Hand-over note: remote control mower for roadside banks

I spent the day with a highways contractor that mows embankments with its own crews and pays for its own repairs. People with brushcutters slip on these banks. They want a tracked, radio-controlled lawn mower that one person drives from the road. We expect to sell 300 a year.

What they need:
- A cut 1000 mm wide, through rough grass and bramble that hides stones and marker posts.
- Steady work on 30 degree banks, up, down and across.
- Height of cut from 30 to 130 mm, set from the remote, and the same at the front and rear of the cut.
- 4 km/h on level ground.
- Travel between patches with the cutters stopped. If it runs out of fuel or the cutters' power fails, it must still climb 100 m back up the bank.
- An hour's mowing between stops for fuel or charge. Crews carry petrol for their saws and have mains only at the depot.
- Control from 200 m. Loss of signal, or a stop button on the machine, must halt travel and shut off the cutters.
- Blade tips no faster than 96.5 m/s, a rule of their safety office.

It shares a trailer with other kit, so it gets a bay 1350 mm long, 1650 mm wide and 800 mm high, at any setting. The trailer has 360 kg to spare for it.

It lives outdoors in rain, dust and wet clippings. Their workshop has hand tools and a bench press. They want to change blades, tracks and other wearing parts there, and to buy bearings and the like from any dealer.

They'll pay about 9,000 euros each. Beyond that they would stay with brushcutters, so tooling and expensive energy storage have to earn their place.

The designer's answer:

**What the bank and the trailer ask**

I design for 300 kg and check the drives at 320 kg, because my piece-by-piece estimate runs a little high. At 320 kg the weight is 3140 N. On 30 degrees the slope takes 1570 N, and rolling resistance, taken as a tenth of the load on the ground, adds 270 N. The tracks must pull 1840 N together.

Tipping sideways is no worry. Even with the centre of gravity 500 mm up, a 30 degree bank moves it 289 mm sideways, and the track's outer edge is 715 mm from the middle. Lengthwise the end axles are 833 mm apart, which leaves the centre of gravity 127 mm either way from their middle; its place is still to be worked out.

**Petrol for the cutters, electricity for the tracks**

An all-battery machine needs about 8 kWh for an hour's mowing. In lead-acid that is some 200 kg, which breaks the trailer limit. In lithium, at roughly 300 euros a kWh, it takes 2,400 of the 9,000 euros. A petrol engine with hydraulic track drives is light enough, but it can't climb home with the engine dead.

So a 14 kW vertical-shaft engine drives the cutters by belt and turns a 28 V, 55 A alternator. Two 12 V, 33 Ah lead-acid batteries feed electric track motors. Stopping the engine stops the cutters while the machine still travels, which saves a blade clutch.

**A metre of cut in a short machine**

A deck ahead of the tracks would make the machine about 1780 mm long: 756 of deck and 1027 of track. The deck therefore hangs between the tracks. One 1000 mm rotor would need a deck some 330 mm longer, and the drives and cross tubes stand right behind it, so the machine would reach about 1540 mm.

Two rotors of 506 mm fit. They stand 494 mm apart across the machine, so their cuts overlap by 12 mm. A stagger of 160 mm keeps the circles 13 mm apart without timing the spindles.

**Blades that give way to stones**

Each rotor has two swinging blades of 6 mm wear steel on a 10 mm S355 carrier. The 115 and 120 mm pulleys bring 3600 rpm down to 3450, and the tips to 0.253 m x 361 rad/s = 91 m/s. A blade pulls 0.39 kg x 0.18 m x 361² = about 9 kN. The spigot of a C45 bush takes this, not the bolt: 9 kN on 127 mm² is 71 MPa in shear. The blade steps down outside its pivot, so the bolt head runs above the cut.

The spindles run in sealed 6205 bearings. Their housings are turned from cast iron bar, because 600 a year don't need a casting pattern. The deck is 4 mm plate. I estimate that the spindles ring on it at 70 Hz or more, above their own 57 Hz and the engine's 60 Hz; this is still to be tested.

**Lifting the deck level**

A deck hinged at one end would tilt by over 7 degrees for 100 mm of travel. Instead, four bell cranks of 8 mm S355 carry it, and a tie bar joins each side's pair, so it rises level. The engine rides on the deck, which keeps the belt lengths constant but makes the lift carry about 125 kg.

With 20 kg of wet clippings, each side lifts 711 N. The lowest cut is the worst place: the load's arm is 79 mm and the actuator's effective lever only about 43 mm, so it needs 1300 N. The actuator gives 1500 N, and a 400 N gas spring brings the need down to about 700 N, or 1050 N facing down a 30 degree bank. Its screw locks itself, and coil springs on the push rod cushion shocks. The cranks' pins run in bronze bushes.

**Pulling up 30 degrees**

The track runs at 102.5 mm from the sprocket's axis, so each side needs 1840 / 2 x 0.1025 = 94 N m. A 1200 W brushless motor with a 30:1 reducer gives 105 N m, and 160 for short pulls. At that peak the 25 mm shaft's key carries 12.8 kN on 20 x 3 mm of flank, or 213 MPa in C45. At 130 rpm the machine runs at 5 km/h. Spring brakes must hold it on the bank with 80 / 30 = 2.7 N m at each motor, a rating still to be got from the maker.

A steady climb draws about 2.6 kW against the alternator's 1.5 kW. Half the batteries' 792 Wh covers that gap for about 20 minutes, far longer than a bank lasts.

**Frame and running gear at 300 a year**

Press tools for the frame wouldn't pay, so it is laser-cut, folded and sawn steel, welded and powder coated. The sides are 5 mm plate and the rails 40 x 40 x 2 tube. Each track beam is a folded channel, joined to its side by a closed 50 x 30 tube, three brackets and a gusset. A low cross tube keeps the tracks from splaying.

The guard rails stand 760 high. At the highest cut the fuel cap reaches 722, and rails of 652 would leave it 70 proud: a rollover would strike it and could spill petrol onto the hot muffler. A valve in the cap shuts its vent when the machine turns over. Upside down the carburettor lies above the tank, so the fuel line doesn't drain it.

There are 16 identical wheel cups in a machine, 4,800 a year, and these do earn a press tool. So does the tank, whose halves come from one die. Each wheel has two sealed 6005 bearings and 8 mm of room to the beam for grit. There is no suspension: at this speed it isn't worth its price. The front axles slide in slots to tension the tracks.

**Stops, leads and rain**

A folded 2 mm box at the rear holds the batteries, controllers and control board. Its lid slopes, shuts on foam and carries the stop button and the receiver. The button opens the contactor, sets the brakes and stops the engine. A lost signal must do the same through the control board's program, which isn't in the model yet. The isolator comes after the engine's branch, so turning it off doesn't part the alternator from its batteries.

Battery cables are 25 mm² and motor leads 3 x 10 mm². The engine's leads cross to the deck with slack for the whole lift.

**Building and repairing it**

The deck is built on trestles: spindles, engine, belts, then cutters. The frame, with wheels and drives fitted, is lowered over it and pinned to it. Tracks, tank and electrics follow.

A blade comes off with one M12 bolt. Each belt cover has one nut, and sliding idlers slacken the cutter belts. The alternator belt sits nearest the engine, so both cutter belts must come off first. Wheel and spindle bearings need the bench press.

**Check against the brief**

- Cut 1000 mm: met running straight; crabbing by over 5 degrees to one side leaves a strip between the rotors. If bank trials show it, they must be larger and further staggered, so that they overlap more and still cut 1000 mm. The tracks run outside it on uncut grass, so passes must overlap.
- 30 degree banks: met for torque, 94 against 105 N m. The lengthwise balance and the brakes' rating are still to be settled. Grip, turning on the bank and the engine's oil supply at that angle are to be tested, and the engine's maker must allow 30 degrees.
- Height 30 to 130 mm, level: met, 20 to 150.
- 4 km/h: met, 5 running light with the engine on; on batteries alone it is nearer 4.
- Travel with cutters stopped: met. They can't stop while the engine runs.
- 100 m climb with the engine dead: not shown for low batteries. It takes about 70 of 792 Wh, but at some 108 A, where lead-acid gives far less than its rated charge. The charge needed must be worked out from discharge curves, and the control board must guard it, which it doesn't yet.
- An hour's mowing: to be tested. The tank holds just under 6 litres, and I expect about 4 litres an hour. With long climbs the batteries' charge must last too.
- 200 m control: to be tested; the receiver is rated for 300.
- Stopping: the lost-signal program is still to be written, and then both stop paths are to be tested. The blades have no brake, so their run-down must be timed.
- Tip speed: met, 91 m/s at 3600 rpm; the governor must keep the engine under 3800.
- Size: met, 1212 long, 1492 wide over the track tensioners, and 760 high over the rails at any cut. What the rails bear in a rollover, and whether a full tank stays tight on its side and upside down, are to be tested.
- Mass: met by estimate, 300 to 320 kg; to be weighed.
- Rain, dust and stones: to be tested.
- Workshop repair: met for blades, and for bearings and belts, which are standard; changing a track with hand tools is to be tested.
- 9,000 euros: not costed; to be done before release. Folded and sawn steel, lead-acid batteries, no clutch and no suspension serve it.

design.py (build123d, millimetres) builds the pieces and their assembly, and ends with product, the parts list, where each made piece names the folder of its shop programs. Its other words: bodies: what moves as one, the first standing still; joins: how the copies of a body hold; joints: a tree, each at 0 in the pose drawn; stops: copies that meet at the end of a range; loops: pins that close a linkage; couples: gears, screws, belts and cables; rolls: how it runs on the floor; cables: drawn only; order: each copy with the way it comes from, and how far; show: about six seconds of the product at work; along: threaded on before the wire is fixed; yearly: how many are made in a year; spec: the ratings, loads, sizes and flows of such a product; drives: what moves each axis; tools: tool points with their payload. Part 1 of 4:

FILE: design.py
"""Tracked radio-controlled slope mower, 1000 mm cut. x runs to the rear, y to the machine's right, z up."""

import functools
import math
from bisect import bisect
from itertools import accumulate

from build123d import *


LEFT, RIGHT = SIDES = (-1, 1)
BASE = (Align.CENTER, Align.CENTER, Align.MIN)
CLEAR = {4: 4.5, 5: 5.5, 6: 6.6, 8: 9, 10: 11, 12: 13, 20: 20.5}  # clearance holes
LEAD = 0.5  # lead-in chamfer
BEARING_PRESS, BUSH_PRESS = 0.02, 0.05  # interference; the bearings also stand between shoulders

# Chassis
SIDE_T, SIDE_Y, SIDE_FLANGE = 5, 544, 35
FRONT_X, CHASSIS_TOP, LIP_Z, BELLY_Z = -552, 350, 287, 138
TOWER_X, TOWER_TOP = 127, 502
TOWER = [(TOWER_X, 423), (223, TOWER_TOP), (333, TOWER_TOP), (427, 429), (440, 397)]
HEEL = [(470, 330), (470, 175), (433, BELLY_Z)]
CHIN = [(-330, BELLY_Z), (-493, LIP_Z), (FRONT_X, LIP_Z)]
WINDOW_AT, WINDOW = (282, 421), (152, 50)
SPARE_HOLES = [(-462, 282), (-367, 283)]
FRONT_T, FRONT_FLANGE, TOW_HOLE, TOW_D, FRONT_SPARE = 4, 40, (450, 328), 12, (397, 336)
TUBE, TUBE_WALL, TUBE_R = 40, 2, 4
CROSS_AT = [(210, 313), (440, 300), (316, 160)]  # the low one keeps the tracks from splaying
TAIL_X, TAIL_Z = 587, CROSS_AT[1][1]  # tail tubes
RAIL_Y, RAIL_Z, RAIL_LEAN = 402, 740, 11  # the rails stand 38 above the fuel cap at the highest cut
LEG_X, LEG_FOOT, LEG_TOP = FRONT_X - TUBE / 2, 329, 541
KNEE_X, REAR_KNEE_X, POST_TOP = -237, 322, 550
GUARD_T, GUARD_FOOT, GUARD_H, GUARD_TILT = 3, (-556, 349), 180, 5.5
GUARD_SLOTS, GUARD_SLOT_Z, GUARD_SLOT_H, GUARD_SKEW = [(235, 295), (165, 212), (130, 150)], 104, 20, 7

# Undercarriage
TRACK_Y, TRACK_W, LINKS = 641, 148, 36
CARCASS, CORD, TREAD_H, HORN_H = 16, 4.5, 9, 22
WHEEL_D, CUP_T, CUP_R, CUP_GAP, CUP_DEPTH, CUP_HOLE = 144, 3, 9, 50, 30, 58.4  # 8 of room for grit between wheel and beam
AXLES = [(-408, 105), (-119, 97), (138, 97), (425, 105)]
AXLE_D = 20
WHEEL_BEARING, SLEEVE_D = (25, 47, 12), 32  # 6005
WHEEL_HUB_L, WHEEL_HUB_D, WHEEL_SPIGOT, WHEEL_BORE = 110, 68, 58, 40
BEAM_T, BEAM_W, BEAM_TOP, BEAM_LOW = 4, 134, 181, 61
BEAM_WEB, BEAM_ENDS = (-279, 343), (-442, 462)
DOUBLER, DOUBLER_NOSE, SLOT = (220, 84), 27, (-7, 50)
DOUBLER_FACE = BEAM_W / 2 + BEAM_T
SILL, SILL_WALL, SILL_X, SILL_Z = (TRACK_Y - BEAM_W / 2 - SIDE_Y, 50), 3, (-200, 336), 175  # a closed tube takes the beam's twist to the cross tubes
BRACKET_T, BRACKET_X, BRACKET_TOP, BRACKET_TAB = 6, (-170, 152, 296), 250, (212, 232)
GUSSET_X, GUSSET_TOP = CROSS_AT[0][0], CROSS_AT[0][1] + TUBE / 2
ANGLE_T, ANGLE_W, ANGLE_BACK, ROD_OFF = 5, 40, 21, 20
TENSION_ROD_L, TENSION_THREAD, ROD_HOLE, LUG_T, LUG_X = 130, 100, 10.2, 8, -295
SPROCKET_AT, SPROCKET_T, TEETH, ROOT_R, TIP_R, SPROCKET_TURN = (298, 292), 12, 10, 98, 107, 20
SHAFT_D, KEY_W, KEY_H, KEY_L, KEY_SEAT, KEYWAY_TO = 25, 8, 7, 28, 4, 15.8  # DIN 6885 A 8 x 7
HUB_D, HUB_FLANGE, HUB_BOSS_D, HUB_BOSS, HUB_PILOT, HUB_PCD = 96, 10, 40, 18, 10, 72
HUB_Y = TRACK_Y + SPROCKET_T / 2
MOTOR_RISE, REDUCER_R, REDUCER_W, NOSE_D, REDUCER_PCD = 150, 56, 100, 60, 96

# Deck lift
LIFT_Y, PIVOT_X, PIVOT_Z = 475, (-351, 51), 328
CRANK_T, CRANK_UP, CRANK_OUT, CRANK_BAR, CRANK_EYE = 8, 80, (100, 20), 18, 16
CRANK_OFF, BRACE_DROP = 5, 5  # the plate stands outboard on its bosses, and its brace passes under the gas spring's bolt
PIN_D, EYE_PIN_D, PIN_PLAY, EYE_HOLE, END_PLAY = 14, 10, 0.1, 10.2, 0.5
BUSH_D, BUSH_L, BOSS_D, BOSS_SPIGOT = 18, 35, 24, 18
TIE_T, TIE_W, TIE_ABOVE, TIE_BELOW, TIE_SPARE_X = 4, 44, 23, 8, -28
TIE_Z = PIVOT_Z + CRANK_UP
GAS_FOOT, GAS_HEAD, GAS_EYE_W, GAS_SPACER_L = (-5, 328), (-268, TIE_Z + 9), 10, 7
GAS_ENDS, GAS_TUBE_L, GAS_ROD_D = (200, 320), 175, 8  # eye to eye, closed and open
RAM_Z, RAM_PIN_X, RAM_NOSE_X, RAM_TIP_X = 472, 205, 32, -45
TRUNNION_X, TRUNNION_D, TRUNNION_FLATS, EAR_T, EAR_GAP = -109, 22, 18, 5, 25
PUSH_D, PUSH_TIP_X = 12, -188
SPRING_WIRE, SPRING_D, SPRING_L, SPRING_COILS = 4.5, 23, 45, 6
LIFT_SPRING_FREE, REBOUND_SPRING_FREE = 52, 49  # at 110 N/mm their difference carries most of what the gas spring leaves, 310 N at the highest cut and 500 at the lowest
HANGER_T, HANGER_FOOT, HANGER_SHOULDER, HANGER_TAB, HANGER_HOLE = 8, 96, 45, (16, 24), 14.5  # tab: its length, and its place from the middle
DOWN_STOP_D, DOWN_STOP_RUN, DOWN_STOP_SPARE = 20, 58, 3  # catches each crank 3 under the lowest cut
CUT_Z, CUT_RANGE = 105, (20, 150)  # height of cut as drawn, 5 above the skirts

# Deck and cutters
DECK_T = 4
DECK_TOP, DECK_X, DECK_Y, SKIRT_Z, DECK_LIP = 203, (-510, 246), 510, 100, 234
SKID_X, SKID_W = -400, 18  # behind the front wheels the skirts are folded out: stiff, and a skid
FLAP_T, FLAP_LOW, FLAP_BOLT_Z, FLAP_PITCH, STRIP = 6, 102, 220, 236, (990, 26, 3)  # the bolt holes lie two thicknesses clear of the lip's bend
SLIT_W, SLIT_TOP, SLIT_PITCH, SLITS = 2, 190, 100, 8
WALL_T, WALL_X, WALL_Y, WALL_TOP = 4, (-295, 185), 410, 288
PLINTH_Y, PLINTH_TOP, PLINTH_ARCHES, ARCH_TOP = 150, 318, [(-270, 30), (60, 140)], 280
COVER_T, STUD_AT, ACCESS_HOLE = 2, (sum(WALL_X) / 2, 380), 28
ENGINE_X, ENGINE_PCD, PTO_D, PTO_KEY, PTO_L = -130, 254, 25.4, 6.35, 80  # 1 inch crankshaft, 1/4 inch key
SPINDLE_OFF, IDLER_OFF = (80, -247), (-71, -194)  # left cutter from the crankshaft, the right one opposite
IDLER_TRAVEL = (-33, 41)  # takes up 41 of belt, and gives 42 of slack to fit it
ALTERNATOR_AT, ALTERNATOR_LUG, ALTERNATOR_LUG_H, ALTERNATOR_TRAVEL = (100, -35), (45, 60), 46, 36  # the slots give 35 of belt either way
BELT_W, BELT_H, GROOVE_DEPTH, GROOVE_ANGLE, RIM_W = 12.7, 10, 14, 34, 18  # SPA section, ISO 4183
ENGINE_PULLEY_D, SPINDLE_PULLEY_D, IDLER_D, ALTERNATOR_PULLEY_D = 115, 120, 80, 64
PULLEY_Z, PULLEY_L, ENGINE_PULLEY_L = 237, 34, 67
BELT_Z = (PULLEY_Z + RIM_W / 2, PULLEY_Z + PULLEY_L - RIM_W / 2, 294)  # left, right, alternator
SPINDLE_BEARING = (SHAFT_D, 52, 15)  # 6205
HOUSING_Z, HOUSING_L, HOUSING_D, HOUSING_FLANGE, HOUSING_PCD = 172, 60, 66, (110, 12), 90
COLLAR_D, COLLAR_L = 32, 4
WRAP_CUP, WRAP_WALL, WRAP_FLOOR, WRAP_DRAIN = (75, 24), 3, 2, (5, 60)
BLADE_HUB_Z = HOUSING_Z - COLLAR_L - WRAP_FLOOR - HUB_BOSS - HUB_FLANGE
CARRIER_T, BLADE_T, BLADE_W, BLADE_PIVOT, BLADE_TIP, BLADE_BEVEL, BLADE_EYE = 10, 6, 60, 130, 253, 25, 24
STEP_X, STEP_ANGLE, STEP_R, EDGE_FROM, BLADE_PLAY = 36, 30, 24, 75, 0.25  # the blade steps down, so that its bolt runs above the cut
SLIDER_T, SLIDER_W, SLIDER_NOSE, SLIDER_TAIL, DRAW_Z = 6, 36, 55, 52, 254  # slider
EARTH_AT = (-55, 251)

# Fuel tank
TANK_X, TANK, TANK_R, TANK_T, TANK_SEAM = 150, (190, 290), 26, 1, 592
TANK_DRAW, TANK_STEP, TANK_FLANGE, TANK_BOLT = 58, (-85, 7, 25), (218, 340), (55, 160)
NECK_D, NECK_BORE, NECK_L, NECK_PITCH = 48, 42, 18, 2
GAUGE_Y, GAUGE_SCREW, WELD_NUT_HOLE, OUTLET_BORE, OUTLET_BARB = 105, 34, 7.1, 4, (-14, 22)
PICK_UP, PICK_UP_Y = (14, 28), -95  # sinks to the low side on a bank
MOUNT, TANK_WASHER = (20, 20), (6.4, 18, 1.6)  # on rubber the tank rings at 10 to 43 Hz, under the engine's 60
STAND, STAND_R, STAND_X, SADDLE, CHOKE_AT = 25, 3, 168, (160, 26, 8), (150, -195, 524)

# Electrical box
BOX_T, BOX_X, BOX_Y, BOX_FLOOR, BOX_TOP, RIDGE_X, LID_SLOPE = 2, (365, 600), 379, TAIL_Z + TUBE / 2, 611, 442, 18
FLOOR_TOP = BOX_FLOOR + BOX_T
HINGE_Y, KNUCKLE, KNUCKLE_BORE, LID_SCREW = 250, (10, 25), 5.3, (250, 538)
LID_OPEN, LID_STOP_Y, LID_GRIP = 135, -370, (120, 20)
LEDGE_W, GASKET = 20, (14, 3)  # 4.5 mm foam squeezed by a third
DRAIN_D, DRAINS = 6, [(x, s * y) for x, y in ((380, 368), (555, 240)) for s in SIDES]
VENT_AT, VENT_D, LEAD_HOLE = (482, 460), 85, (440, 560)
FAN, FAN_T, FAN_PITCH, VENT_FILTER_T, VENT_GUARD_T = 92, 25, 82.5, 8, 3  # 92 mm axial fan
STOP_RUN, STOP_HOLE = 102, 22.5  # IEC 60947-5-1 D22 mounting hole
GROMMET_HOLE, MOTOR_LEAD_AT, HALL_LEAD_AT, BOX_EARTH = 22, (120, 392), (165, 425), (-95, 454)
GLAND_HOLE, GLAND_Y, GLAND_Z = 16.3, (40, 80, 120), 440
HEAVY, MOTOR_LEAD, CORE, LOOM, LIGHT = 9, 14, 3.5, 6, 4  # 25 mm2 cable, 3 x 10 mm2, 2.5 mm2 wire, 4 x 1 or 7 x 0.35 mm2, signal lead
BATTERY, BATTERY_X, BATTERY_Y, TRAY_H, STRAP_SCREW = (130, 195, 165), 525, 101, 24, 224
DRIVER_AT, DRIVER_SCREW = (470, 315), 75
CONTACTOR_AT, FUSE_AT, CONTROL_FUSE_AT, UNIT_SCREW = (402, 215), (402, 10), (402, 130), 20
BOARD, BOARD_AT, BOARD_HOLE_X, BOARD_HOLE_Y, STANDOFF_L = (80, 190, 1.6), (412, -150), 35, (-90, -21, 90), 10
BOARD_PLUGS = {"supply": (16, 82), "engine": (31, 38), "right lift": (31, 12), "left lift": (31, -6), "contactor": (31, -36), "stop": (31, -52), "fan": (31, -68),
               "receiver": (-31, -72), "left track": (-31, -56), "right track": (-31, -40)}
ISOLATOR_AT, ISOLATOR_SCREW, RECEIVER_AT = (402, 490), 24, (130, 200)  # both stand within the rails: one in the right side, one on the lid


def tan(degrees):
    return math.tan(math.radians(degrees))


def polar(radius, degrees):
    return radius * math.cos(math.radians(degrees)), radius * math.sin(math.radians(degrees))


def ring_of(diameter, count=4, start=45):
    return [polar(diameter / 2, start + k * 360 / count) for k in range(count)]


def sheet_section(points, t, radius=None):
    """The section of folded sheet: its left face runs through the points, and each corner is a bend."""
    radius, pts = radius or t, [Vector(*p) for p in points]
    ways = [(b - a).normalized() for a, b in zip(pts, pts[1:])]
    rights = [Vector(w.Y, -w.X) for w in ways]
    other = [p + (a + b) * (t / (1 + a.dot(b))) for p, a, b in zip(pts, [rights[0], *rights], [*rights, rights[-1]])]
    with BuildSketch() as section:
        Polygon(*other, *pts[::-1], align=None)
        for k in range(1, len(pts) - 1):
            turns_left = ways[k - 1].cross(ways[k]).Z > 0
            for corner, inside in ((pts[k], turns_left), (other[k], not turns_left)):
                fillet(section.vertices().sort_by_distance(corner)[0], radius if inside else radius + t)
    return section.sketch


def outline(points, radius=0):
    """A closed outline, with its corners rounded."""
    if sum(a[0] * b[1] - b[0] * a[1] for a, b in zip(points, [*points[1:], points[0]])) < 0:
        points = points[::-1]
    with BuildSketch() as shape:
        Polygon(*points, align=None)
        if radius:
            fillet(shape.vertices(), radius)
    return shape.sketch


def half_section(points):
    """The half section of a turned piece, from (radius, z) points."""
    return Plane.XZ * outline(points)


def stepped(outside, inside=(), lead=LEAD):
    """A half section from steps (diameter, from z, to z), outside and inside, with the outer corners chamfered."""
    points = [p for d, a, b in outside for p in ((d / 2, a), (d / 2, b))]
    points += [p for d, a, b in inside[::-1] for p in ((d / 2, b), (d / 2, a))] or [(0, outside[-1][2]), (0, outside[0][1])]
    cut = []
    for a, b, c in zip([points[-1], *points], points, [*points[1:], points[0]]):
        before, after = Vector(*b) - Vector(*a), Vector(*c) - Vector(*b)
        if b[0] and before.cross(after).Z > 0 and min(before.length, after.length) > 2 * lead:
            cut += [tuple(Vector(*b) - before.normalized() * lead)[:2], tuple(Vector(*b) + after.normalized() * lead)[:2]]
        else:
            cut.append(b)
    return half_section(cut)


def wrap(wheels):
    """How a band runs anticlockwise round wheels (x, y, radius): for each, the angles at which it arrives and leaves."""
    leaves = [math.degrees(math.atan2(b[1] - a[1], b[0] - a[0]) - math.acos((a[2] - b[2]) / math.dist(a[:2], b[:2]))) for a, b in zip(wheels, [*wheels[1:], wheels[0]])]
    return [(arrive, arrive + (leave - arrive) % 360) for arrive, leave in zip([leaves[-1], *leaves], leaves)]


def band_path(wheels):
    rim = lambda wheel, angle: Vector(*wheel[:2]) + Vector(*polar(wheel[2], angle))
    edges = []
    for wheel, following, (arrive, leave) in zip(wheels, [*wheels[1:], wheels[0]], wrap(wheels)):
        edges.append(Edge.make_three_point_arc(rim(wheel, arrive), rim(wheel, (arrive + leave) / 2), rim(wheel, leave)))
        edges.append(Edge.make_line(rim(wheel, leave), rim(following, leave)))
    return edges


def band_plane(edges, distance):
    """A plane on the band: x along it, y across it, z pointing out of the loop."""
    distance %= sum(e.length for e in edges)
    for edge in edges:
        if distance <= edge.length:
            way = edge % (distance / edge.length)
            return Plane(edge @ (distance / edge.length), way, (way.Y, -way.X, 0))
        distance -= edge.length


def band(edges, section):
    """An endless band: the section (outward, across) swept along the path."""
    start = band_plane(edges, 0)
    return Solid.sweep((Plane(start.origin, start.z_dir, -start.x_dir) * outline(section)).face(), Wire(edges))


def loft_section(x, y0, y1, floor, top, power, slope):
    """The outline of a moulded shell across X: flat on its floor, and a superellipse above it that leans in by the slope."""
    y, half, high = (y0 + y1) / 2, (y1 - y0) / 2, top - floor
    lean, turns = min(slope * high, 0.6 * half), [k * math.pi / 400 for k in range(401)]
    rise = [abs(math.sin(t)) ** (2 / power) if 0 < k < 400 else 0 for k, t in enumerate(turns)]
    fine = [Vector(x, y + (half - lean * r) * math.copysign(abs(math.cos(t)) ** (2 / power), math.cos(t)), floor + high * r) for t, r in zip(turns, rise)]
    run = [0, *accumulate((b - a).length for a, b in zip(fine, fine[1:]))]
    spots = [(bisect(run, s := run[-1] * k / 12) - 1, s) for k in range(1, 12)]
    points = [fine[0], *(fine[i] + (fine[i + 1] - fine[i]) * ((s - run[i]) / (run[i + 1] - run[i])) for i, s in spots), fine[-1]]
    ways = [Vector(0, -lean, way * high).normalized() * (run[-1] / 12) for way in (1, -1)]
    return Wire([Edge.make_spline(points, ways, parameters=list(range(13)), scale=False), Edge.make_line(fine[0], fine[-1])])


def even(rows):
    """Rows at even steps, on curves that pass through the given ones and never overshoot them: a loft through uneven sections bulges."""
    steps = [math.hypot(b[0] - a[0], max(abs(v - u) for u, v in zip(a[1:], b[1:]))) for a, b in zip(rows, rows[1:])]
    rates = [[(v - u) / h for u, v in zip(a, b)] for a, b, h in zip(rows, rows[1:], steps)]
    slopes = [rates[0], *([2 * p * q / (p + q) if p * q > 0 else 0 for p, q in zip(a, b)] for a, b in zip(rates, rates[1:])), rates[-1]]
    out, count = [], min(max(round(sum(steps) / 15), 20), 40)
    for i in range(count):
        s, k = i * sum(steps) / (count - 1), 0
        while k < len(steps) - 1 and s > steps[k]:
            s, k = s - steps[k], k + 1
        t, h = s / steps[k], steps[k]
        out.append([(1 + 2 * t) * (1 - t) ** 2 * a + t * (1 - t) ** 2 * h * p + t * t * (3 - 2 * t) * b + t * t * (t - 1) * h * q for a, b, p, q in zip(rows[k], rows[k + 1], slopes[k], slopes[k + 1])])
    return out


def shell_rows(rows, floor, fullness, draft=1.5):
    """A smooth solid along X through rows (x, y0, y1, top)."""
    rows = even(rows)
    near = [(rows[max(k - 1, 0)], rows[min(k + 1, len(rows) - 1)]) for k in range(len(rows))]
    steep = [min(math.hypot(1, max(abs(b[1] - a[1]), abs(b[2] - a[2])) / (b[0] - a[0])), 4) for a, b in near]
    return Solid.make_loft([loft_section(x, y0, y1, floor, top, fullness, tan(draft) * s) for (x, y0, y1, top), s in zip(rows, steep)])


# ---------------------------------------------------------------- frame

REDUCER_BOLTS = [*ring_of(REDUCER_PCD), (-42, MOTOR_RISE - 62), (42, MOTOR_RISE - 62)]


def crank_turn(cut):
    """How far the lift cranks stand from the drawn pose at a height of cut."""
    return math.degrees(math.asin((CRANK_OUT[1] + cut - CUT_Z) / math.hypot(*CRANK_OUT)) - math.atan2(CRANK_OUT[1], CRANK_OUT[0]))


LOWEST_ARM = crank_turn(CUT_RANGE[0] - DOWN_STOP_SPARE) + math.degrees(math.atan2(CRANK_OUT[1], CRANK_OUT[0]))
DOWN_STOP = tuple(round(along + under, 1) for along, under in zip(polar(DOWN_STOP_RUN, LOWEST_ARM), polar((CRANK_BAR + DOWN_STOP_D) / 2, LOWEST_ARM - 90)))  # from the pivot


def make_left_side():
    """The chassis side, with its outer face on y = 0."""
    flange_from, below_bend = FRONT_X + FRONT_FLANGE + 1, CHASSIS_TOP - 2 * SIDE_T
    with BuildPart() as side:
        with BuildSketch(Plane.XZ):
            Polygon(*[(FRONT_X, CHASSIS_TOP - 1), (flange_from - SIDE_T, CHASSIS_TOP - 1), (flange_from - SIDE_T, below_bend - 3), (flange_from, below_bend - 3), (flange_from, below_bend),
                      (TOWER_X - SIDE_T, below_bend), (TOWER_X - SIDE_T, below_bend - 3), (TOWER_X, below_bend - 3), *TOWER, *HEEL, *CHIN][::-1], align=None)
            with Locations(WINDOW_AT):
                RectangleRounded(*WINDOW, 22, mode=Mode.SUBTRACT)
            with Locations(SPROCKET_AT):
                Circle(NOSE_D / 2 + 0.2, mode=Mode.SUBTRACT)
                with Locations(*REDUCER_BOLTS):
                    Circle(CLEAR[10] / 2, mode=Mode.SUBTRACT)
            with Locations(*SPARE_HOLES):
                Circle(CLEAR[10] / 2, mode=Mode.SUBTRACT)
            with Locations(*[(x, PIVOT_Z) for x in PIVOT_X]):
                Circle(BOSS_SPIGOT / 2, mode=Mode.SUBTRACT)
            with Locations(GAS_FOOT):  # plug welded and ground flush
                Circle(EYE_PIN_D / 2, mode=Mode.SUBTRACT)
            with Locations(*[(x, sum(BRACKET_TAB) / 2) for x in (*BRACKET_X, GUSSET_X)]):
                Rectangle(BRACKET_T + 0.4, BRACKET_TAB[1] - BRACKET_TAB[0] + 0.4, mode=Mode.SUBTRACT)
        extrude(amount=-SIDE_T)
        flange = sheet_section([(0, below_bend - 2), (0, CHASSIS_TOP), (SIDE_FLANGE, CHASSIS_TOP)], SIDE_T)
        extrude(Plane.YZ.offset(flange_from) * flange, TOWER_X - SIDE_T - flange_from, dir=(1, 0, 0))
    return side.part


def make_right_side():
    with BuildPart() as side:
        add(make_left_side())
        mirror(about=Plane.XZ, mode=Mode.REPLACE)
    return side.part


def make_front_member():
    with BuildPart() as member:
        extrude(Plane.XZ * sheet_section([(0, CHASSIS_TOP - FRONT_FLANGE), (0, CHASSIS_TOP), (FRONT_FLANGE, CHASSIS_TOP)], FRONT_T), SIDE_Y - SIDE_T, both=True)
        with BuildSketch(Plane.YZ):
            with Locations(*[(s * TOW_HOLE[0], TOW_HOLE[1]) for s in SIDES]):
                Circle(TOW_D / 2)
            with Locations(*[(s * FRONT_SPARE[0], FRONT_SPARE[1]) for s in SIDES]):
                Circle(CLEAR[6] / 2)
        extrude(amount=FRONT_T, mode=Mode.SUBTRACT)
    return member.part


def sawn_tube(length, start=(0, 0), end=(0, 0), size=TUBE, radius=TUBE_R):
    """Square tube along x; each end has a mitre and a bevel."""
    with BuildPart() as tube:
        with BuildSketch(Plane.YZ.offset(-size)):
            RectangleRounded(size, size, radius)
            RectangleRounded(size - 2 * TUBE_WALL, size - 2 * TUBE_WALL, radius - TUBE_WALL, mode=Mode.SUBTRACT)
        extrude(amount=length + 2 * size)
        for x, (mitre, bevel), keep in ((0, start, Keep.TOP), (length, end, Keep.BOTTOM)):
            split(bisect_by=Plane((x, 0, 0), z_dir=(1, -tan(mitre), -tan(bevel))), keep=keep)
    return tube.part


def rail_run(side):
    """Leg, front slope, top, rear slope and post of a guard rail: the place, length and end cuts of each."""
    leaning = lambda x, z: Vector(x, side * (RAIL_Y - (RAIL_Z - z) * tan(RAIL_LEAN)), z)
    upright = lambda x, z: Vector(x, side * RAIL_Y, z)
    corners = [leaning(LEG_X, LEG_FOOT), leaning(LEG_X, LEG_TOP), upright(KNEE_X, RAIL_Z), upright(REAR_KNEE_X, RAIL_Z), upright(TAIL_X, POST_TOP), upright(TAIL_X, BOX_FLOOR)]
    ways = [(b - a).normalized() for a, b in zip(corners, corners[1:])]
    cuts = [ways[0], *(a + b for a, b in zip(ways, ways[1:])), ways[-1]]
    cuts[2] = Vector(cuts[2].X, 0, cuts[2].Z)
    run = []
    for k, way in enumerate(ways):
        plane = Plane(corners[k], way, (0, -1, side * tan(RAIL_LEAN) * (k < 2)))
        angles = [tuple(round(-math.degrees(math.atan(n.dot(across) / n.dot(way))), 1) for across in (plane.y_dir, plane.z_dir)) for n in cuts[k:k + 2]]
        run.append((Location(plane), round((corners[k + 1] - corners[k]).length, 1), *angles))
    return run


CROSS_L, TAIL_L, TAIL_CROSS_L = 2 * (SIDE_Y - SIDE_T), TAIL_X - CROSS_AT[1][0], 2 * RAIL_Y - TUBE


def make_rail_leg():
    return sawn_tube(*rail_run(LEFT)[0][1:])


def make_left_rail_slope():
    return sawn_tube(*rail_run(LEFT)[1][1:])


def make_right_rail_slope():
    return sawn_tube(*rail_run(RIGHT)[1][1:])


def make_rail_top():
    return sawn_tube(*rail_run(LEFT)[2][1:])


def make_rear_slope():
    return sawn_tube(*rail_run(LEFT)[3][1:])


def make_rail_post():
    return sawn_tube(*rail_run(LEFT)[4][1:])


def make_cross_tube():
    return sawn_tube(CROSS_L)


def make_sill():
    with BuildPart() as sill:
        with BuildSketch(Plane.YZ):
            RectangleRounded(*SILL, 2 * SILL_WALL)
            RectangleRounded(SILL[0] - 2 * SILL_WALL, SILL[1] - 2 * SILL_WALL, SILL_WALL, mode=Mode.SUBTRACT)
        extrude(amount=SILL_X[1] - SILL_X[0])
    return sill.part


def make_tail_tube():
    return sawn_tube(TAIL_L)


def make_tail_cross_tube():
    return sawn_tube(TAIL_CROSS_L)


def make_front_guard():
    leg_face = lambda up: RAIL_Y - (RAIL_Z - GUARD_FOOT[1] - polar(up, GUARD_TILT)[0]) * tan(RAIL_LEAN) - TUBE / 2 / polar(1, RAIL_LEAN)[0] - 0.2
    low, high = round(leg_face(0), 1), round(leg_face(GUARD_H), 1)
    with BuildPart() as guard:
        with BuildSketch():
            Polygon((-low, 0), (low, 0), (high, GUARD_H), (-high, GUARD_H), align=None)
            for s in SIDES:
                for inner, outer in GUARD_SLOTS:
                    top = GUARD_SLOT_Z + GUARD_SLOT_H
                    add(outline([(s * (inner - GUARD_SKEW), GUARD_SLOT_Z), (s * (outer - GUARD_SKEW), GUARD_SLOT_Z), (s * outer, top), (s * inner, top)], 1), mode=Mode.SUBTRACT)
        extrude(amount=GUARD_T)
    return guard.part


def make_track_beam():
    with BuildPart() as beam:
        with BuildSketch(Plane.XZ.offset(-BEAM_W / 2)) as cheek:
            add(outline([(BEAM_ENDS[0], BEAM_LOW), (BEAM_ENDS[1], BEAM_LOW), (BEAM_ENDS[1], BEAM_TOP - 2 * BEAM_T - 2), (BEAM_ENDS[0], BEAM_TOP - 2 * BEAM_T - 2)], 26))
            with Locations(*AXLES[1:]):
                Circle(CLEAR[20] / 2, mode=Mode.SUBTRACT)
            with Locations((AXLES[0][0] + sum(SLOT) / 2, AXLES[0][1])):
                SlotCenterToCenter(SLOT[1] - SLOT[0], CLEAR[20], mode=Mode.SUBTRACT)
        extrude(amount=BEAM_T)
        extrude(cheek.sketch.moved(Location((0, BEAM_T - BEAM_W, 0))), BEAM_T)
        web = sheet_section([(-BEAM_W / 2, BEAM_TOP - 20), (-BEAM_W / 2, BEAM_TOP), (BEAM_W / 2, BEAM_TOP), (BEAM_W / 2, BEAM_TOP - 20)], BEAM_T)
        extrude(Plane.YZ.offset(BEAM_WEB[0]) * web, BEAM_WEB[1] - BEAM_WEB[0], dir=(1, 0, 0))
    return beam.part


def make_doubler():
    with BuildPart() as plate:
        with BuildSketch():
            with Locations((DOUBLER[0] / 2 - DOUBLER_NOSE, 0)):
                RectangleRounded(*DOUBLER, 12)
            with Locations((sum(SLOT) / 2, 0)):
                SlotCenterToCenter(SLOT[1] - SLOT[0], CLEAR[20], mode=Mode.SUBTRACT)
        extrude(amount=BEAM_T)
    return plate.part


def beam_web(top):
    """Stands over the sill and on the beam; its tab sets it in the chassis side."""
    (gap, high), (tab_low, tab_top), reach = SILL, BRACKET_TAB, SILL[0] + 28
    with BuildPart() as web:
        extrude(outline([(0, SILL_Z + high / 2), (gap + 0.2, SILL_Z + high / 2), (gap + 0.2, BEAM_TOP), (reach, BEAM_TOP), (reach, BEAM_TOP + 6), (10, top), (0, top),
                         (0, tab_top), (1 - SIDE_T, tab_top), (1 - SIDE_T, tab_low), (0, tab_low)]), BRACKET_T / 2, both=True)
    return web.part


def make_beam_bracket():
    return beam_web(BRACKET_TOP)


def make_beam_gusset():
    return beam_web(GUSSET_TOP)


def make_tension_lug():
    with BuildPart() as lug:
        with BuildSketch() as face:
            with Locations((0, -ROD_OFF)):
                Rectangle(ANGLE_W, ROD_OFF + 14, align=(Align.CENTER, Align.MIN))
            fillet(face.vertices().group_by(Axis.Y)[-1], 4)
            Circle(CLEAR[10] / 2, mode=Mode.SUBTRACT)
        extrude(amount=LUG_T)
    return lug.part


def make_tension_angle():
    """The axle bolt passes through the origin; the rod stands ROD_OFF above the base."""
    with BuildPart() as angle:
        extrude(Plane.XZ * sheet_section([(ANGLE_BACK, ROD_OFF + 14), (ANGLE_BACK, 0), (-22, 0)], ANGLE_T), ANGLE_W / 2, both=True)
        fillet(angle.edges().filter_by(Axis.X).group_by(Axis.Z)[-1], 14)
        Cylinder(CLEAR[10] / 2, ANGLE_T, align=BASE, mode=Mode.SUBTRACT)
        with BuildSketch(Plane.YZ):
            with Locations((0, ROD_OFF)):
                Circle(ROD_HOLE / 2)
        extrude(amount=ANGLE_BACK, mode=Mode.SUBTRACT)
    return angle.part


def make_tension_rod():
    with BuildPart() as rod:
        revolve(stepped([(10, 0, TENSION_ROD_L)]), Axis.Z)
    return rod.part


# ---------------------------------------------------------------- wheels and sprockets

def make_wheel_half():
    with BuildPart() as cup:
        revolve(Plane.XZ * sheet_section([(WHEEL_D / 2, CUP_DEPTH), (WHEEL_D / 2, 0), (0, 0)], CUP_T, CUP_R), Axis.Z)
        Cylinder(CUP_HOLE / 2, CUP_T, align=BASE, mode=Mode.SUBTRACT)
    return cup.part


def make_wheel_hub():
    end, seat, bore = WHEEL_HUB_L / 2, WHEEL_HUB_L / 2 - WHEEL_BEARING[2], WHEEL_BEARING[1] - BEARING_PRESS
    with BuildPart() as hub:
        revolve(stepped([(WHEEL_SPIGOT, -end, -CUP_GAP / 2), (WHEEL_HUB_D, -CUP_GAP / 2, CUP_GAP / 2), (WHEEL_SPIGOT, CUP_GAP / 2, end)],
                        [(bore, -end, -seat), (WHEEL_BORE, -seat, seat), (bore, seat, end)]), Axis.Z)
    return hub.part


def sleeve(outside, bore, length):
    with BuildPart() as tube:
        revolve(stepped([(outside, 0, length)], [(bore, 0, length)]), Axis.Z)
    return tube.part


WHEEL_SLEEVE_L, WHEEL_SPACER_L = WHEEL_HUB_L - 2 * WHEEL_BEARING[2], (BEAM_W - WHEEL_HUB_L) / 2 - BEAM_T
FRONT_AXLE_L, END_TAP, END_DRILL = 2 * DOUBLER_FACE - 1, 26, 32


def make_wheel_sleeve():
    """Both bearings sit on its turned seats, so that neither rests on the bolt's thread."""
    seat, shoulder, end = WHEEL_BEARING[0] - 0.02, WHEEL_SLEEVE_L / 2, WHEEL_HUB_L / 2 + WHEEL_SPACER_L - END_PLAY
    with BuildPart() as tube:
        revolve(stepped([(seat, -end, -shoulder), (SLEEVE_D - 2, -shoulder, shoulder), (seat, shoulder, end)], [(CLEAR[20], -end, end)]), Axis.Z)
    return tube.part


def make_wheel_spacer():
    return sleeve(SLEEVE_D, WHEEL_BEARING[0] + 0.1, WHEEL_SPACER_L)


def end_hole(z, way):
    """The half section of an M10 hole tapped into a shaft's end."""
    return half_section([(r, z + way * depth) for r, depth in ((0, 0), (5, 0), (5, END_TAP), (4.25, END_TAP), (4.25, END_DRILL), (0, END_DRILL + 4.25 * tan(20)))])


def make_front_axle():
    with BuildPart() as axle:
        revolve(stepped([(AXLE_D - 0.03, 0, FRONT_AXLE_L)]), Axis.Z)
        for z, way in ((0, 1), (FRONT_AXLE_L, -1)):
            revolve(end_hole(z, way), Axis.Z, mode=Mode.SUBTRACT)
    return axle.part


def make_sprocket():
    with BuildPart() as sprocket:
        with BuildSketch():
            Circle(ROOT_R)
            with PolarLocations(0, TEETH):
                add(outline([(ROOT_R - 8, -15), (TIP_R, -7), (TIP_R, 7), (ROOT_R - 8, 15)], 2))
            for k in range(4):
                SlotArc(Edge.make_circle(68, start_angle=90 * k - 20, end_angle=90 * k + 20), 24, mode=Mode.SUBTRACT)
            Circle(HUB_BOSS_D / 2 + 0.15, mode=Mode.SUBTRACT)
            with Locations(*ring_of(HUB_PCD)):
                Circle(5, mode=Mode.SUBTRACT)
        extrude(amount=SPROCKET_T / 2, both=True)
    return sprocket.part


def keyway(width, to, low, high):
    return Solid.make_box(to, width, high - low, Plane((0, -width / 2, low)))


def make_drive_hub():
    """Carries a sprocket or a blade carrier on the face z = 0."""
    top = HUB_FLANGE + HUB_BOSS
    with BuildPart() as hub:
        revolve(stepped([(HUB_BOSS_D, -HUB_PILOT, 0), (HUB_D, 0, HUB_FLANGE), (HUB_BOSS_D, HUB_FLANGE, top)], [(SHAFT_D, -HUB_PILOT, top)]), Axis.Z)
        add(keyway(KEY_W, KEYWAY_TO, -HUB_PILOT, top), mode=Mode.SUBTRACT)
        with Locations(*ring_of(HUB_PCD)):
            Hole(CLEAR[10] / 2)
    return hub.part


# ---------------------------------------------------------------- deck lift

BOSS_L = SIDE_Y - SIDE_T - LIFT_Y - BUSH_L / 2 - END_PLAY
PIN_WASHER = (15, 28, 2.5)  # a hanger has two, which go to either side of it as the weldments come out
PIVOT_GRIP, TIE_GRIP = SIDE_Y - LIFT_Y + BUSH_L / 2 + END_PLAY + PIN_WASHER[2], TIE_W + PIN_WASHER[2]
HANGER_GRIP = CRANK_T + HANGER_T + 2 * END_PLAY + 2 * PIN_WASHER[2]
CRANK_Y = LIFT_Y + CRANK_OFF
HANG_Z, HANGER_Y = PIVOT_Z + CRANK_OUT[1], CRANK_Y - (CRANK_T + HANGER_T) / 2 - END_PLAY - PIN_WASHER[2]
EYE_GRIP = TIE_W + 2 + END_PLAY
CLIP_GROOVE, CLIP_SEAT = {PIN_D: (12, 1.35), EYE_PIN_D: (8, 1.05)}, {PIN_D: 1.33, EYE_PIN_D: 1.03}  # DIN 6799 12 and 8
SPLIT_PIN_D, SPLIT_PIN_OFF = 3.2, 2  # ISO 1234
GAS_Y = LIFT_Y - TIE_W / 2 - GAS_SPACER_L - END_PLAY - GAS_EYE_W / 2
GAS_POST_L, GAS_BOLT_GRIP = SIDE_Y - SIDE_T - GAS_Y - GAS_EYE_W / 2 - END_PLAY, TIE_W + 2 * GAS_SPACER_L + GAS_EYE_W + 2 * END_PLAY
DOWN_STOP_L, STAY_Y = SIDE_Y - SIDE_T - CRANK_Y + CRANK_T / 2 - 1, SIDE_Y - SIDE_FLANGE + SIDE_T + 1.5
TRUNNION_L = EAR_GAP + 2 * EAR_T
PUSH_COLLAR_X, PUSH_STUD, PUSH_THREAD = TRUNNION_X + TRUNNION_FLATS / 2 + SPRING_L, 16, 30
TOMMY_HOLE = (5, 8)  # under the collar, for a pin spanner
RAM_POST_FOOT = CROSS_AT[0][1] + TUBE / 2


def make_pivot_boss():
    with BuildPart() as boss:  # welded from the inside, so that the pin's head lies flat on the side
        revolve(stepped([(BOSS_SPIGOT - 0.1, -SIDE_T, 0), (BOSS_D, 0, BOSS_L)], [(PIN_D, -SIDE_T, BOSS_L)]), Axis.Z)
    return boss.part


def make_boss_stay():
    """Ties a pivot boss and a down stop to the side's flange, so that each is held in two places."""
    top, (x, z) = CHASSIS_TOP - SIDE_T - PIVOT_Z, DOWN_STOP
    with BuildPart() as stay:
        with BuildSketch():
            add(outline([(-26, top), (-26, -10), (x - 14, z - 18), (x + 18, z - 18), (x + 18, top)], 2))
            Circle(BOSS_D / 2 + 0.2, mode=Mode.SUBTRACT)
            with Locations(DOWN_STOP):
                Circle(DOWN_STOP_D / 2 + 0.2, mode=Mode.SUBTRACT)
        extrude(amount=SIDE_T / 2, both=True)
    return stay.part


def make_post_stay():
    top = CHASSIS_TOP - SIDE_T - GAS_FOOT[1]
    with BuildPart() as stay:
        with BuildSketch():
            add(outline([(-35, top), (-35, top - 8), (-12, -19), (22, -19), (22, top)], 2))
            Circle(BOSS_D / 2 + 0.2, mode=Mode.SUBTRACT)
        extrude(amount=SIDE_T / 2, both=True)
    return stay.part


def make_down_stop():
    with BuildPart() as stop:  # the boss stay sets its place for welding
        revolve(stepped([(DOWN_STOP_D, 0, DOWN_STOP_L)]), Axis.Z)
    return stop.part


def make_lift_crank():
    corners = [(0, 0), CRANK_OUT, (0, CRANK_UP)]
    with BuildPart() as crank:
        with BuildSketch():
            for a, b in (((0, 0), CRANK_OUT), ((0, 0), (0, CRANK_UP)), ((0, CRANK_UP - BRACE_DROP), (CRANK_OUT[0], CRANK_OUT[1] - BRACE_DROP))):
                SlotCenterPoint((Vector(*a) + Vector(*b)) / 2, b, CRANK_BAR)
            for corner, bore in zip(corners, (BOSS_D + 0.3, BUSH_D, BOSS_D + 0.3)):
                with Locations(corner):
                    Circle(CRANK_EYE)
                    Circle(bore / 2, mode=Mode.SUBTRACT)
        extrude(amount=CRANK_T / 2, both=True)
    return crank.part


def make_crank_boss():
    with BuildPart() as boss:
        revolve(stepped([(BOSS_D + 2, -BUSH_L / 2, CRANK_OFF - CRANK_T / 2), (BOSS_D, CRANK_OFF - CRANK_T / 2, BUSH_L / 2)], [(BUSH_D, -BUSH_L / 2, BUSH_L / 2)]), Axis.Z)
    return boss.part


def make_long_bush():
    return sleeve(BUSH_D + BUSH_PRESS, PIN_D, BUSH_L)


def make_short_bush():
    return sleeve(BUSH_D + BUSH_PRESS, PIN_D, CRANK_T)


def clevis_pin(grip, head=(22, 4), d=PIN_D):
    root, width = CLIP_GROOVE[d]
    groove, shank = -grip - width, d - PIN_PLAY
    with BuildPart() as pin:
        revolve(stepped([(shank, groove - 2.5, groove), (root, groove, -grip), (shank, -grip, 0), (head[0], 0, head[1])]), Axis.Z)
    return pin.part


def make_pivot_pin():
    return clevis_pin(PIVOT_GRIP)


def make_tie_pin():
    with BuildPart() as pin:
        revolve(stepped([(PIN_D - PIN_PLAY, -TIE_GRIP - 8, 0), (20, 0, 4)]), Axis.Z)
        with Locations((0, 0, -TIE_GRIP - SPLIT_PIN_OFF)):
            Cylinder(SPLIT_PIN_D / 2, PIN_D, rotation=(90, 0, 0), mode=Mode.SUBTRACT)
    return pin.part


def make_hanger_pin():
    return clevis_pin(HANGER_GRIP, (19, 3))


def make_eye_pin():
    return clevis_pin(EYE_GRIP, (18, 4), EYE_PIN_D)


def make_tie_bar():
    """Its origin is on the front pin."""
    span = PIVOT_X[1] - PIVOT_X[0]
    with BuildPart() as bar:
        channel = sheet_section([(-TIE_W / 2, -TIE_BELOW), (-TIE_W / 2, TIE_ABOVE), (TIE_W / 2, TIE_ABOVE), (TIE_W / 2, -TIE_BELOW)], TIE_T)
        extrude(Plane.YZ.offset(-2) * channel, span + 8, dir=(1, 0, 0))
        with BuildSketch(Plane.XZ.offset(-TIE_W / 2), Plane.XZ.offset(TIE_W / 2 - TIE_T)):
            with Locations((0, 0), (span, 0)):
                Circle(PIN_D)
        extrude(amount=TIE_T)
        with BuildSketch(Plane.XZ):
            with Locations((0, 0), (span, 0)):
                Circle(PIN_D / 2)
            with Locations(*[(x - PIVOT_X[0], GAS_HEAD[1] - TIE_Z) for x in (GAS_HEAD[0], TIE_SPARE_X)]):
                Circle(EYE_HOLE / 2)
        extrude(amount=TIE_W, both=True, mode=Mode.SUBTRACT)
    return bar.part


def make_trunnion_ear():
    with BuildPart() as ear:
        with BuildSketch() as face:
            with Locations((0, 21)):
                Rectangle(50, RAM_Z - TIE_Z - TIE_ABOVE + 21, align=(Align.CENTER, Align.MAX))
            fillet(face.vertices().group_by(Axis.Y)[-1], 18)
            Circle(TRUNNION_D / 2, mode=Mode.SUBTRACT)
        extrude(amount=EAR_T / 2, both=True)
    return ear.part


def make_trunnion():
    with BuildPart() as pin:
        revolve(stepped([(TRUNNION_D - 0.1, -TRUNNION_L / 2 - 2, TRUNNION_L / 2 + END_PLAY), (27, TRUNNION_L / 2 + END_PLAY, TRUNNION_L / 2 + 4)]), Axis.Z)
        with Locations(*[(s * (TRUNNION_FLATS / 2 + 5), 0) for s in SIDES]):
            Box(10, 2 * TRUNNION_D, EAR_GAP - 1, mode=Mode.SUBTRACT)
        Cylinder(PUSH_D / 2 + 0.1, TRUNNION_D, rotation=(0, 90, 0), mode=Mode.SUBTRACT)
    return pin.part


def make_push_rod():
    """z = 0 is the shoulder that seats on the actuator's rod."""
    collar, tip = RAM_TIP_X - PUSH_COLLAR_X, RAM_TIP_X - PUSH_TIP_X
    with BuildPart() as rod:
        revolve(stepped([(PUSH_D, -PUSH_STUD, -3.15), (9.4, -3.15, 0), (SPRING_D, 0, collar), (PUSH_D, collar, tip)]), Axis.Z)
        with Locations(Plane((0, TOMMY_HOLE[1] - SPRING_D / 2, collar / 2), z_dir=(0, -1, 0))):
            Cylinder(TOMMY_HOLE[0] / 2, TOMMY_HOLE[1], align=BASE, mode=Mode.SUBTRACT)
    return rod.part


def cushion_spring():
    with BuildPart() as spring:  # the room that the coils take
        with BuildSketch():
            Circle(SPRING_D / 2)
            Circle(SPRING_D / 2 - SPRING_WIRE, mode=Mode.SUBTRACT)
        extrude(amount=SPRING_L)
    return spring.part


def make_lift_spring():
    return cushion_spring()


def make_rebound_spring():
    return cushion_spring()


def make_actuator_post():
    """A channel, open to the front; its origin is on the actuator's pin."""
    front, back = CROSS_AT[0][0] - TUBE / 2 - RAM_PIN_X, CROSS_AT[0][0] + TUBE / 2 - RAM_PIN_X
    with BuildPart() as post:
        channel = sheet_section([(front, TIE_W / 2), (back, TIE_W / 2), (back, -TIE_W / 2), (front, -TIE_W / 2)], TIE_T)
        extrude(Plane.XY.offset(18) * channel, RAM_Z - RAM_POST_FOOT + 18, dir=(0, 0, -1))
        fillet(post.edges().filter_by(Axis.Y).group_by(Axis.Z)[-1].group_by(Axis.X)[0], 12)
        Cylinder(EYE_HOLE / 2, TIE_W, rotation=(90, 0, 0), mode=Mode.SUBTRACT)
    return post.part


GAS_POST_GRIP = GAS_POST_L + GAS_EYE_W + 2 * END_PLAY


def make_gas_spring_post():
    (root, width), pin, eye = CLIP_GROOVE[EYE_PIN_D], EYE_PIN_D - PIN_PLAY, GAS_POST_GRIP
    with BuildPart() as post:
        revolve(stepped([(pin, -SIDE_T + 2, 0), (BOSS_D, 0, GAS_POST_L), (pin, GAS_POST_L, eye), (root, eye, eye + width), (pin, eye + width, eye + width + 2.5)]), Axis.Z)
    return post.part


def make_gas_spring_spacer():
    return sleeve(16, EYE_HOLE, GAS_SPACER_L)


def make_deck_hanger():
    """Its tabs stand in slots of the deck, and the end of a wall is welded to its shoulder."""
    foot, half = DECK_TOP - HANG_Z, HANGER_FOOT / 2
    with BuildPart() as hanger:
        with BuildSketch():
            Polygon((-half, foot), (half, foot), (half, foot + HANGER_SHOULDER + 5), (15, 0), (-15, 0), (-half, foot + HANGER_SHOULDER + 5), align=None)
            with Locations(*[(s * HANGER_TAB[1], foot) for s in SIDES]):
                Rectangle(HANGER_TAB[0], 2 * DECK_T)
            Circle(15)
            Circle(HANGER_HOLE / 2, mode=Mode.SUBTRACT)
        extrude(amount=HANGER_T / 2, both=True)
    return hanger.part


# ---------------------------------------------------------------- deck

def about_engine(side, offset):
    """A point of the left cutter drive, or the one opposite it across the crankshaft."""
    return ENGINE_X - side * offset[0], -side * offset[1]


SPINDLES, IDLERS = [about_engine(s, SPINDLE_OFF) for s in SIDES], [about_engine(s, IDLER_OFF) for s in SIDES]
ENGINE_BOLTS = [(ENGINE_X + x, y) for x, y in ring_of(ENGINE_PCD)]
ALTERNATOR_BOLTS = [(ALTERNATOR_AT[0] + s * ALTERNATOR_LUG[0], ALTERNATOR_AT[1] + s * ALTERNATOR_LUG[1]) for s in SIDES]
FLAP_BOLT_Y = [k * FLAP_PITCH for k in range(-2, 3)]
STUDS = [(STUD_AT[0], s * STUD_AT[1]) for s in SIDES]
ACCESS_HOLES = [*ENGINE_BOLTS, *ALTERNATOR_BOLTS, (ENGINE_X, 0)]  # a socket passes through these, and plugs close them
HANGERS = [(x + CRANK_OUT[0], s * HANGER_Y) for s in SIDES for x in PIVOT_X]
DRAW_NUT_OFF = IDLERS[0][0] - WALL_X[0]  # the draw nut only pulls the belt taut, with 300 N; the idler nut then clamps the slider


def make_deck():
    relief = 10
    with BuildPart() as deck:
        lips = sheet_section([(DECK_X[1], DECK_LIP), (DECK_X[1], DECK_TOP - DECK_T), (DECK_X[0], DECK_TOP - DECK_T), (DECK_X[0], DECK_LIP)], DECK_T)
        extrude(Plane.XZ * lips, DECK_Y - relief, both=True)
        half = [(DECK_Y, DECK_TOP), (DECK_Y, SKIRT_Z + DECK_T), (DECK_Y + SKID_W, SKIRT_Z + DECK_T)]
        skirts = sheet_section([*[(-y, z) for y, z in half[::-1]], *half], DECK_T)
        extrude(Plane.YZ.offset(DECK_X[0] + relief) * skirts, DECK_X[1] - DECK_X[0] - 2 * relief, dir=(1, 0, 0))
        with Locations((SKID_X, 0, SKIRT_Z)):
            Box(SKID_X - DECK_X[0], 3 * DECK_Y, 2 * relief, align=(Align.MAX, Align.CENTER, Align.CENTER), mode=Mode.SUBTRACT)
        with BuildSketch(Plane.XZ.offset(-DECK_Y), Plane.XZ.offset(DECK_Y - DECK_T)):
            front, rear, notch = DECK_X[0] + 1, DECK_X[1] - 1, SKID_X - 4
            add(outline([(front, SKIRT_Z), (notch, SKIRT_Z), (notch, SKIRT_Z + relief), (rear, SKIRT_Z + relief), (rear, DECK_TOP - relief), (front, DECK_TOP - relief)]))
        extrude(amount=DECK_T)
        with BuildSketch(Plane.XY.offset(DECK_TOP)):
            with Locations(*SPINDLES):
                Circle(HOUSING_D / 2 + 0.2)
                with Locations(*ring_of(HOUSING_PCD)):
                    Circle(CLEAR[8] / 2)
            with Locations(*[about_engine(s, (IDLER_OFF[0] + sum(IDLER_TRAVEL) / 2, IDLER_OFF[1])) for s in SIDES]):
                RectangleRounded(IDLER_TRAVEL[1] - IDLER_TRAVEL[0] + CLEAR[12], CLEAR[12], 0.5)
            with Locations(*[(x + s * HANGER_TAB[1], y) for x, y in HANGERS for s in SIDES]):
                Rectangle(HANGER_TAB[0] + 0.4, HANGER_T + 0.4)
            with Locations(*ACCESS_HOLES):
                Circle(ACCESS_HOLE / 2)
            with Locations(*STUDS):
                Circle(CLEAR[10] / 2)
        extrude(amount=-DECK_T, mode=Mode.SUBTRACT)
        with BuildSketch(Plane.YZ):
            with Locations(*[(y, FLAP_BOLT_Z) for y in FLAP_BOLT_Y]):
                Circle(CLEAR[8] / 2)
        extrude(amount=DECK_Y + 1, both=True, mode=Mode.SUBTRACT)
    return deck.part

def make_plinth():
    with BuildPart() as plinth:
        channel = sheet_section([(-PLINTH_Y, DECK_TOP), (-PLINTH_Y, PLINTH_TOP), (PLINTH_Y, PLINTH_TOP), (PLINTH_Y, DECK_TOP)], WALL_T)
        extrude(Plane.YZ.offset(WALL_X[0] + WALL_T) * channel, WALL_X[1] - WALL_X[0] - 2 * WALL_T, dir=(1, 0, 0))
        for front, rear in PLINTH_ARCHES:  # the cutter belts leave through the long arch, and a hand reaches the alternator's through the short one
            extrude(Plane.XZ * outline([(front, DECK_TOP - 20), (rear, DECK_TOP - 20), (rear, ARCH_TOP), (front, ARCH_TOP)], 8), PLINTH_Y, both=True, mode=Mode.SUBTRACT)
        with BuildSketch(Plane.XY.offset(PLINTH_TOP)):
            with Locations((ENGINE_X, 0)):
                Circle(ENGINE_PULLEY_D / 2 + 5)
            with Locations(*ENGINE_BOLTS):
                Circle(CLEAR[10] / 2)
            with Locations(ALTERNATOR_AT):
                SlotCenterToCenter(ALTERNATOR_TRAVEL, ALTERNATOR_PULLEY_D + 6)
            with Locations(*ALTERNATOR_BOLTS):
                RectangleRounded(ALTERNATOR_TRAVEL + CLEAR[8], CLEAR[8], 0.5)
        extrude(amount=-WALL_T, mode=Mode.SUBTRACT)
    return plinth.part


def belt_box_wall(holes=()):
    """A beam from hanger to hanger, which carries the plinth."""
    end, shoulder = HANGER_Y - HANGER_T / 2, DECK_TOP + HANGER_SHOULDER
    half = [(end, DECK_TOP), (end, shoulder), (WALL_Y, shoulder), (WALL_Y, WALL_TOP), (PLINTH_Y, WALL_TOP), (PLINTH_Y, PLINTH_TOP)]
    with BuildPart() as wall:
        with BuildSketch() as face:
            Polygon(*half, *[(-y, z) for y, z in half[::-1]], align=None)
            fillet(face.vertices().group_by(Axis.Y)[-1], 2 * WALL_T)
            fillet(face.vertices().filter_by(lambda v: abs(abs(v.X) - WALL_Y) < 1), 3)
            for hole in holes:
                with Locations(hole):
                    Circle(CLEAR[8] / 2, mode=Mode.SUBTRACT)
        extrude(amount=WALL_T)
    return wall.part


def make_front_wall():
    return belt_box_wall([(IDLERS[0][1], DRAW_Z), EARTH_AT])


def make_rear_wall():
    return belt_box_wall()


def make_belt_cover():
    """The right cover, about the middle of the belt box."""
    middle = sum(WALL_X) / 2
    with BuildPart() as cover:
        section = sheet_section([(PLINTH_Y + 1, WALL_TOP + COVER_T), (WALL_Y + COVER_T, WALL_TOP + COVER_T), (WALL_Y + COVER_T, DECK_TOP + 5)], COVER_T)
        extrude(Plane.YZ * section, WALL_X[1] - middle, both=True)
        with Locations((0, STUD_AT[1])):
            Cylinder(CLEAR[10] / 2, 2 * PLINTH_TOP + 10, mode=Mode.SUBTRACT)
        with Locations((WALL_X[1] - middle, PLINTH_Y)):  # clears the tank post
            Box(2 * (WALL_X[1] - STAND_X) + STAND + 8, 2 * STAND + 8, 2 * PLINTH_TOP + 10, mode=Mode.SUBTRACT)
        with Locations(*[(x - middle, WALL_Y, DECK_TOP) for x in WALL_X]):  # clears the walls' ends
            Box(2 * WALL_T + 4, 4 * COVER_T, 2 * HANGER_SHOULDER + 10, mode=Mode.SUBTRACT)
    return cover.part


def make_left_belt_cover():
    with BuildPart() as cover:
        add(make_belt_cover())
        mirror(about=Plane.XZ, mode=Mode.REPLACE)
    return cover.part


def make_draw_tab():
    with BuildPart() as tab:
        with BuildSketch() as face:
            Rectangle(SLIDER_W, DRAW_Z - DECK_TOP + 15, align=(Align.CENTER, Align.MIN))
            fillet(face.vertices().group_by(Axis.Y)[-1], 10)
            with Locations((0, DRAW_Z - DECK_TOP)):
                Circle(CLEAR[8] / 2, mode=Mode.SUBTRACT)
        extrude(amount=SLIDER_T)
    return tab.part


def make_idler_slider():
    """Its square holes keep the two carriage bolts from turning."""
    with BuildPart() as slider:
        extrude(Plane.XZ * sheet_section([(SLIDER_TAIL, 0), (-SLIDER_NOSE, 0), (-SLIDER_NOSE, DRAW_Z - DECK_TOP + 15)], SLIDER_T), SLIDER_W / 2, both=True)
        Box(CLEAR[12], CLEAR[12], SLIDER_T, align=BASE, mode=Mode.SUBTRACT)
        with Locations((-SLIDER_NOSE, 0, DRAW_Z - DECK_TOP)):
            Box(2 * SLIDER_T, CLEAR[8], CLEAR[8], mode=Mode.SUBTRACT)
    return slider.part


IDLER_RACE_L, IDLER_POST_BORE = 20, 12.5
IDLER_POST_L = [z - IDLER_RACE_L / 2 - DECK_TOP - SLIDER_T for z in BELT_Z[:2]]


def make_short_idler_post():
    return sleeve(30, IDLER_POST_BORE, IDLER_POST_L[0])


def make_tall_idler_post():
    return sleeve(30, IDLER_POST_BORE, IDLER_POST_L[1])


def make_flap():
    with BuildPart() as flap:
        with BuildSketch():
            with Locations((0, (DECK_LIP + FLAP_LOW) / 2)):
                RectangleRounded(2 * DECK_Y, DECK_LIP - FLAP_LOW, 6)
            with Locations(*[(y, FLAP_BOLT_Z) for y in FLAP_BOLT_Y]):
                Circle(CLEAR[8] / 2, mode=Mode.SUBTRACT)
            with Locations((0, FLAP_LOW)):
                with GridLocations(SLIT_PITCH, 0, SLITS, 1):
                    SlotOverall(2 * (SLIT_TOP - FLAP_LOW), SLIT_W, rotation=90, mode=Mode.SUBTRACT)
        extrude(amount=FLAP_T)
    return flap.part


def make_flap_strip():
    with BuildPart() as strip:
        with BuildSketch():
            RectangleRounded(*STRIP[:2], 3)
            with Locations(*[(y, 0) for y in FLAP_BOLT_Y]):
                Circle(CLEAR[8] / 2, mode=Mode.SUBTRACT)
        extrude(amount=STRIP[2])
    return strip.part


# ---------------------------------------------------------------- cutter drive

SPINDLE_LOW, SPINDLE_TOP = BLADE_HUB_Z - HUB_PILOT + 1, PULLEY_Z + PULLEY_L - 1
SPINDLE_KEYS = (BLADE_HUB_Z + 9, PULLEY_Z + PULLEY_L / 2 - 1)
CARRIER_Z = BLADE_HUB_Z - CARRIER_T
BLADE_BUSH_L, BLADE_BUSH_BORE, BLADE_BUSH_HEAD, BLADE_SPIGOT, BLADE_EDGE = BLADE_T + 2 * BLADE_PLAY, 12.5, (34, 4), 18, 1
BLADE_STEP, BLADE_REACH = CARRIER_Z - BLADE_PLAY - BLADE_T - CUT_Z, BLADE_TIP - BLADE_PIVOT


def make_spindle_housing():
    flange, seat, bore = DECK_TOP - HOUSING_Z, SPINDLE_BEARING[2], SPINDLE_BEARING[1] - BEARING_PRESS
    with BuildPart() as housing:
        revolve(stepped([(HOUSING_D, 0, flange), (HOUSING_FLANGE[0], flange, flange + HOUSING_FLANGE[1]), (HOUSING_D, flange + HOUSING_FLANGE[1], HOUSING_L)],
                        [(bore, 0, seat), (46, seat, HOUSING_L - seat), (bore, HOUSING_L - seat, HOUSING_L)]), Axis.Z)
        with Locations(*ring_of(HOUSING_PCD)):
            Hole(4)
    return housing.part


def make_spindle():
    with BuildPart() as shaft:
        revolve(stepped([(SHAFT_D - 0.02, SPINDLE_LOW, HOUSING_Z - COLLAR_L), (COLLAR_D, HOUSING_Z - COLLAR_L, HOUSING_Z), (SHAFT_D + 0.01, HOUSING_Z, HOUSING_Z + HOUSING_L),
                         (SHAFT_D - 0.02, HOUSING_Z + HOUSING_L, SPINDLE_TOP)]), Axis.Z)
        for z, way in ((SPINDLE_LOW, 1), (SPINDLE_TOP, -1)):
            revolve(end_hole(z, way), Axis.Z, mode=Mode.SUBTRACT)
        with BuildSketch(Plane.YZ.offset(SHAFT_D / 2 - KEY_SEAT)):
            with Locations(*[(0, z) for z in SPINDLE_KEYS]):
                SlotOverall(KEY_L, KEY_W, rotation=90)
        extrude(amount=KEY_H, mode=Mode.SUBTRACT)
    return shaft.part


def make_wrap_cup():
    """Turns with the cutter and overlaps the housing, so that grit and twine don't reach the lower bearing's seal."""
    with BuildPart() as cup:
        revolve(stepped([(WRAP_CUP[0], 0, WRAP_CUP[1])], [(SHAFT_D + 0.1, 0, WRAP_FLOOR), (WRAP_CUP[0] - 2 * WRAP_WALL, WRAP_FLOOR, WRAP_CUP[1])]), Axis.Z)
        with Locations(*ring_of(WRAP_DRAIN[1], 2, 90)):
            Hole(WRAP_DRAIN[0] / 2)
    return cup.part


def make_spindle_sleeve():
    return sleeve(COLLAR_D, 25.5, HOUSING_L - 2 * SPINDLE_BEARING[2])


def make_pulley_spacer():
    return sleeve(COLLAR_D, 25.5, PULLEY_Z - HOUSING_Z - HOUSING_L)


def vee_groove(diameter, z):
    floor = BELT_W / 2 - GROOVE_DEPTH * tan(GROOVE_ANGLE / 2)
    r = diameter / 2
    return half_section([(r - GROOVE_DEPTH, z - floor), (r, z - BELT_W / 2), (r + 1, z - BELT_W / 2), (r + 1, z + BELT_W / 2), (r, z + BELT_W / 2), (r - GROOVE_DEPTH, z + floor)])


def make_spindle_pulley():
    with BuildPart() as pulley:
        revolve(stepped([(SPINDLE_PULLEY_D, 0, RIM_W), (48, RIM_W, PULLEY_L)], [(SHAFT_D, 0, PULLEY_L)]), Axis.Z)
        revolve(vee_groove(SPINDLE_PULLEY_D, RIM_W / 2), Axis.Z, mode=Mode.SUBTRACT)
        add(keyway(KEY_W, KEYWAY_TO, 0, PULLEY_L), mode=Mode.SUBTRACT)
    return pulley.part


PTO_KEYWAY_TO = 15.7
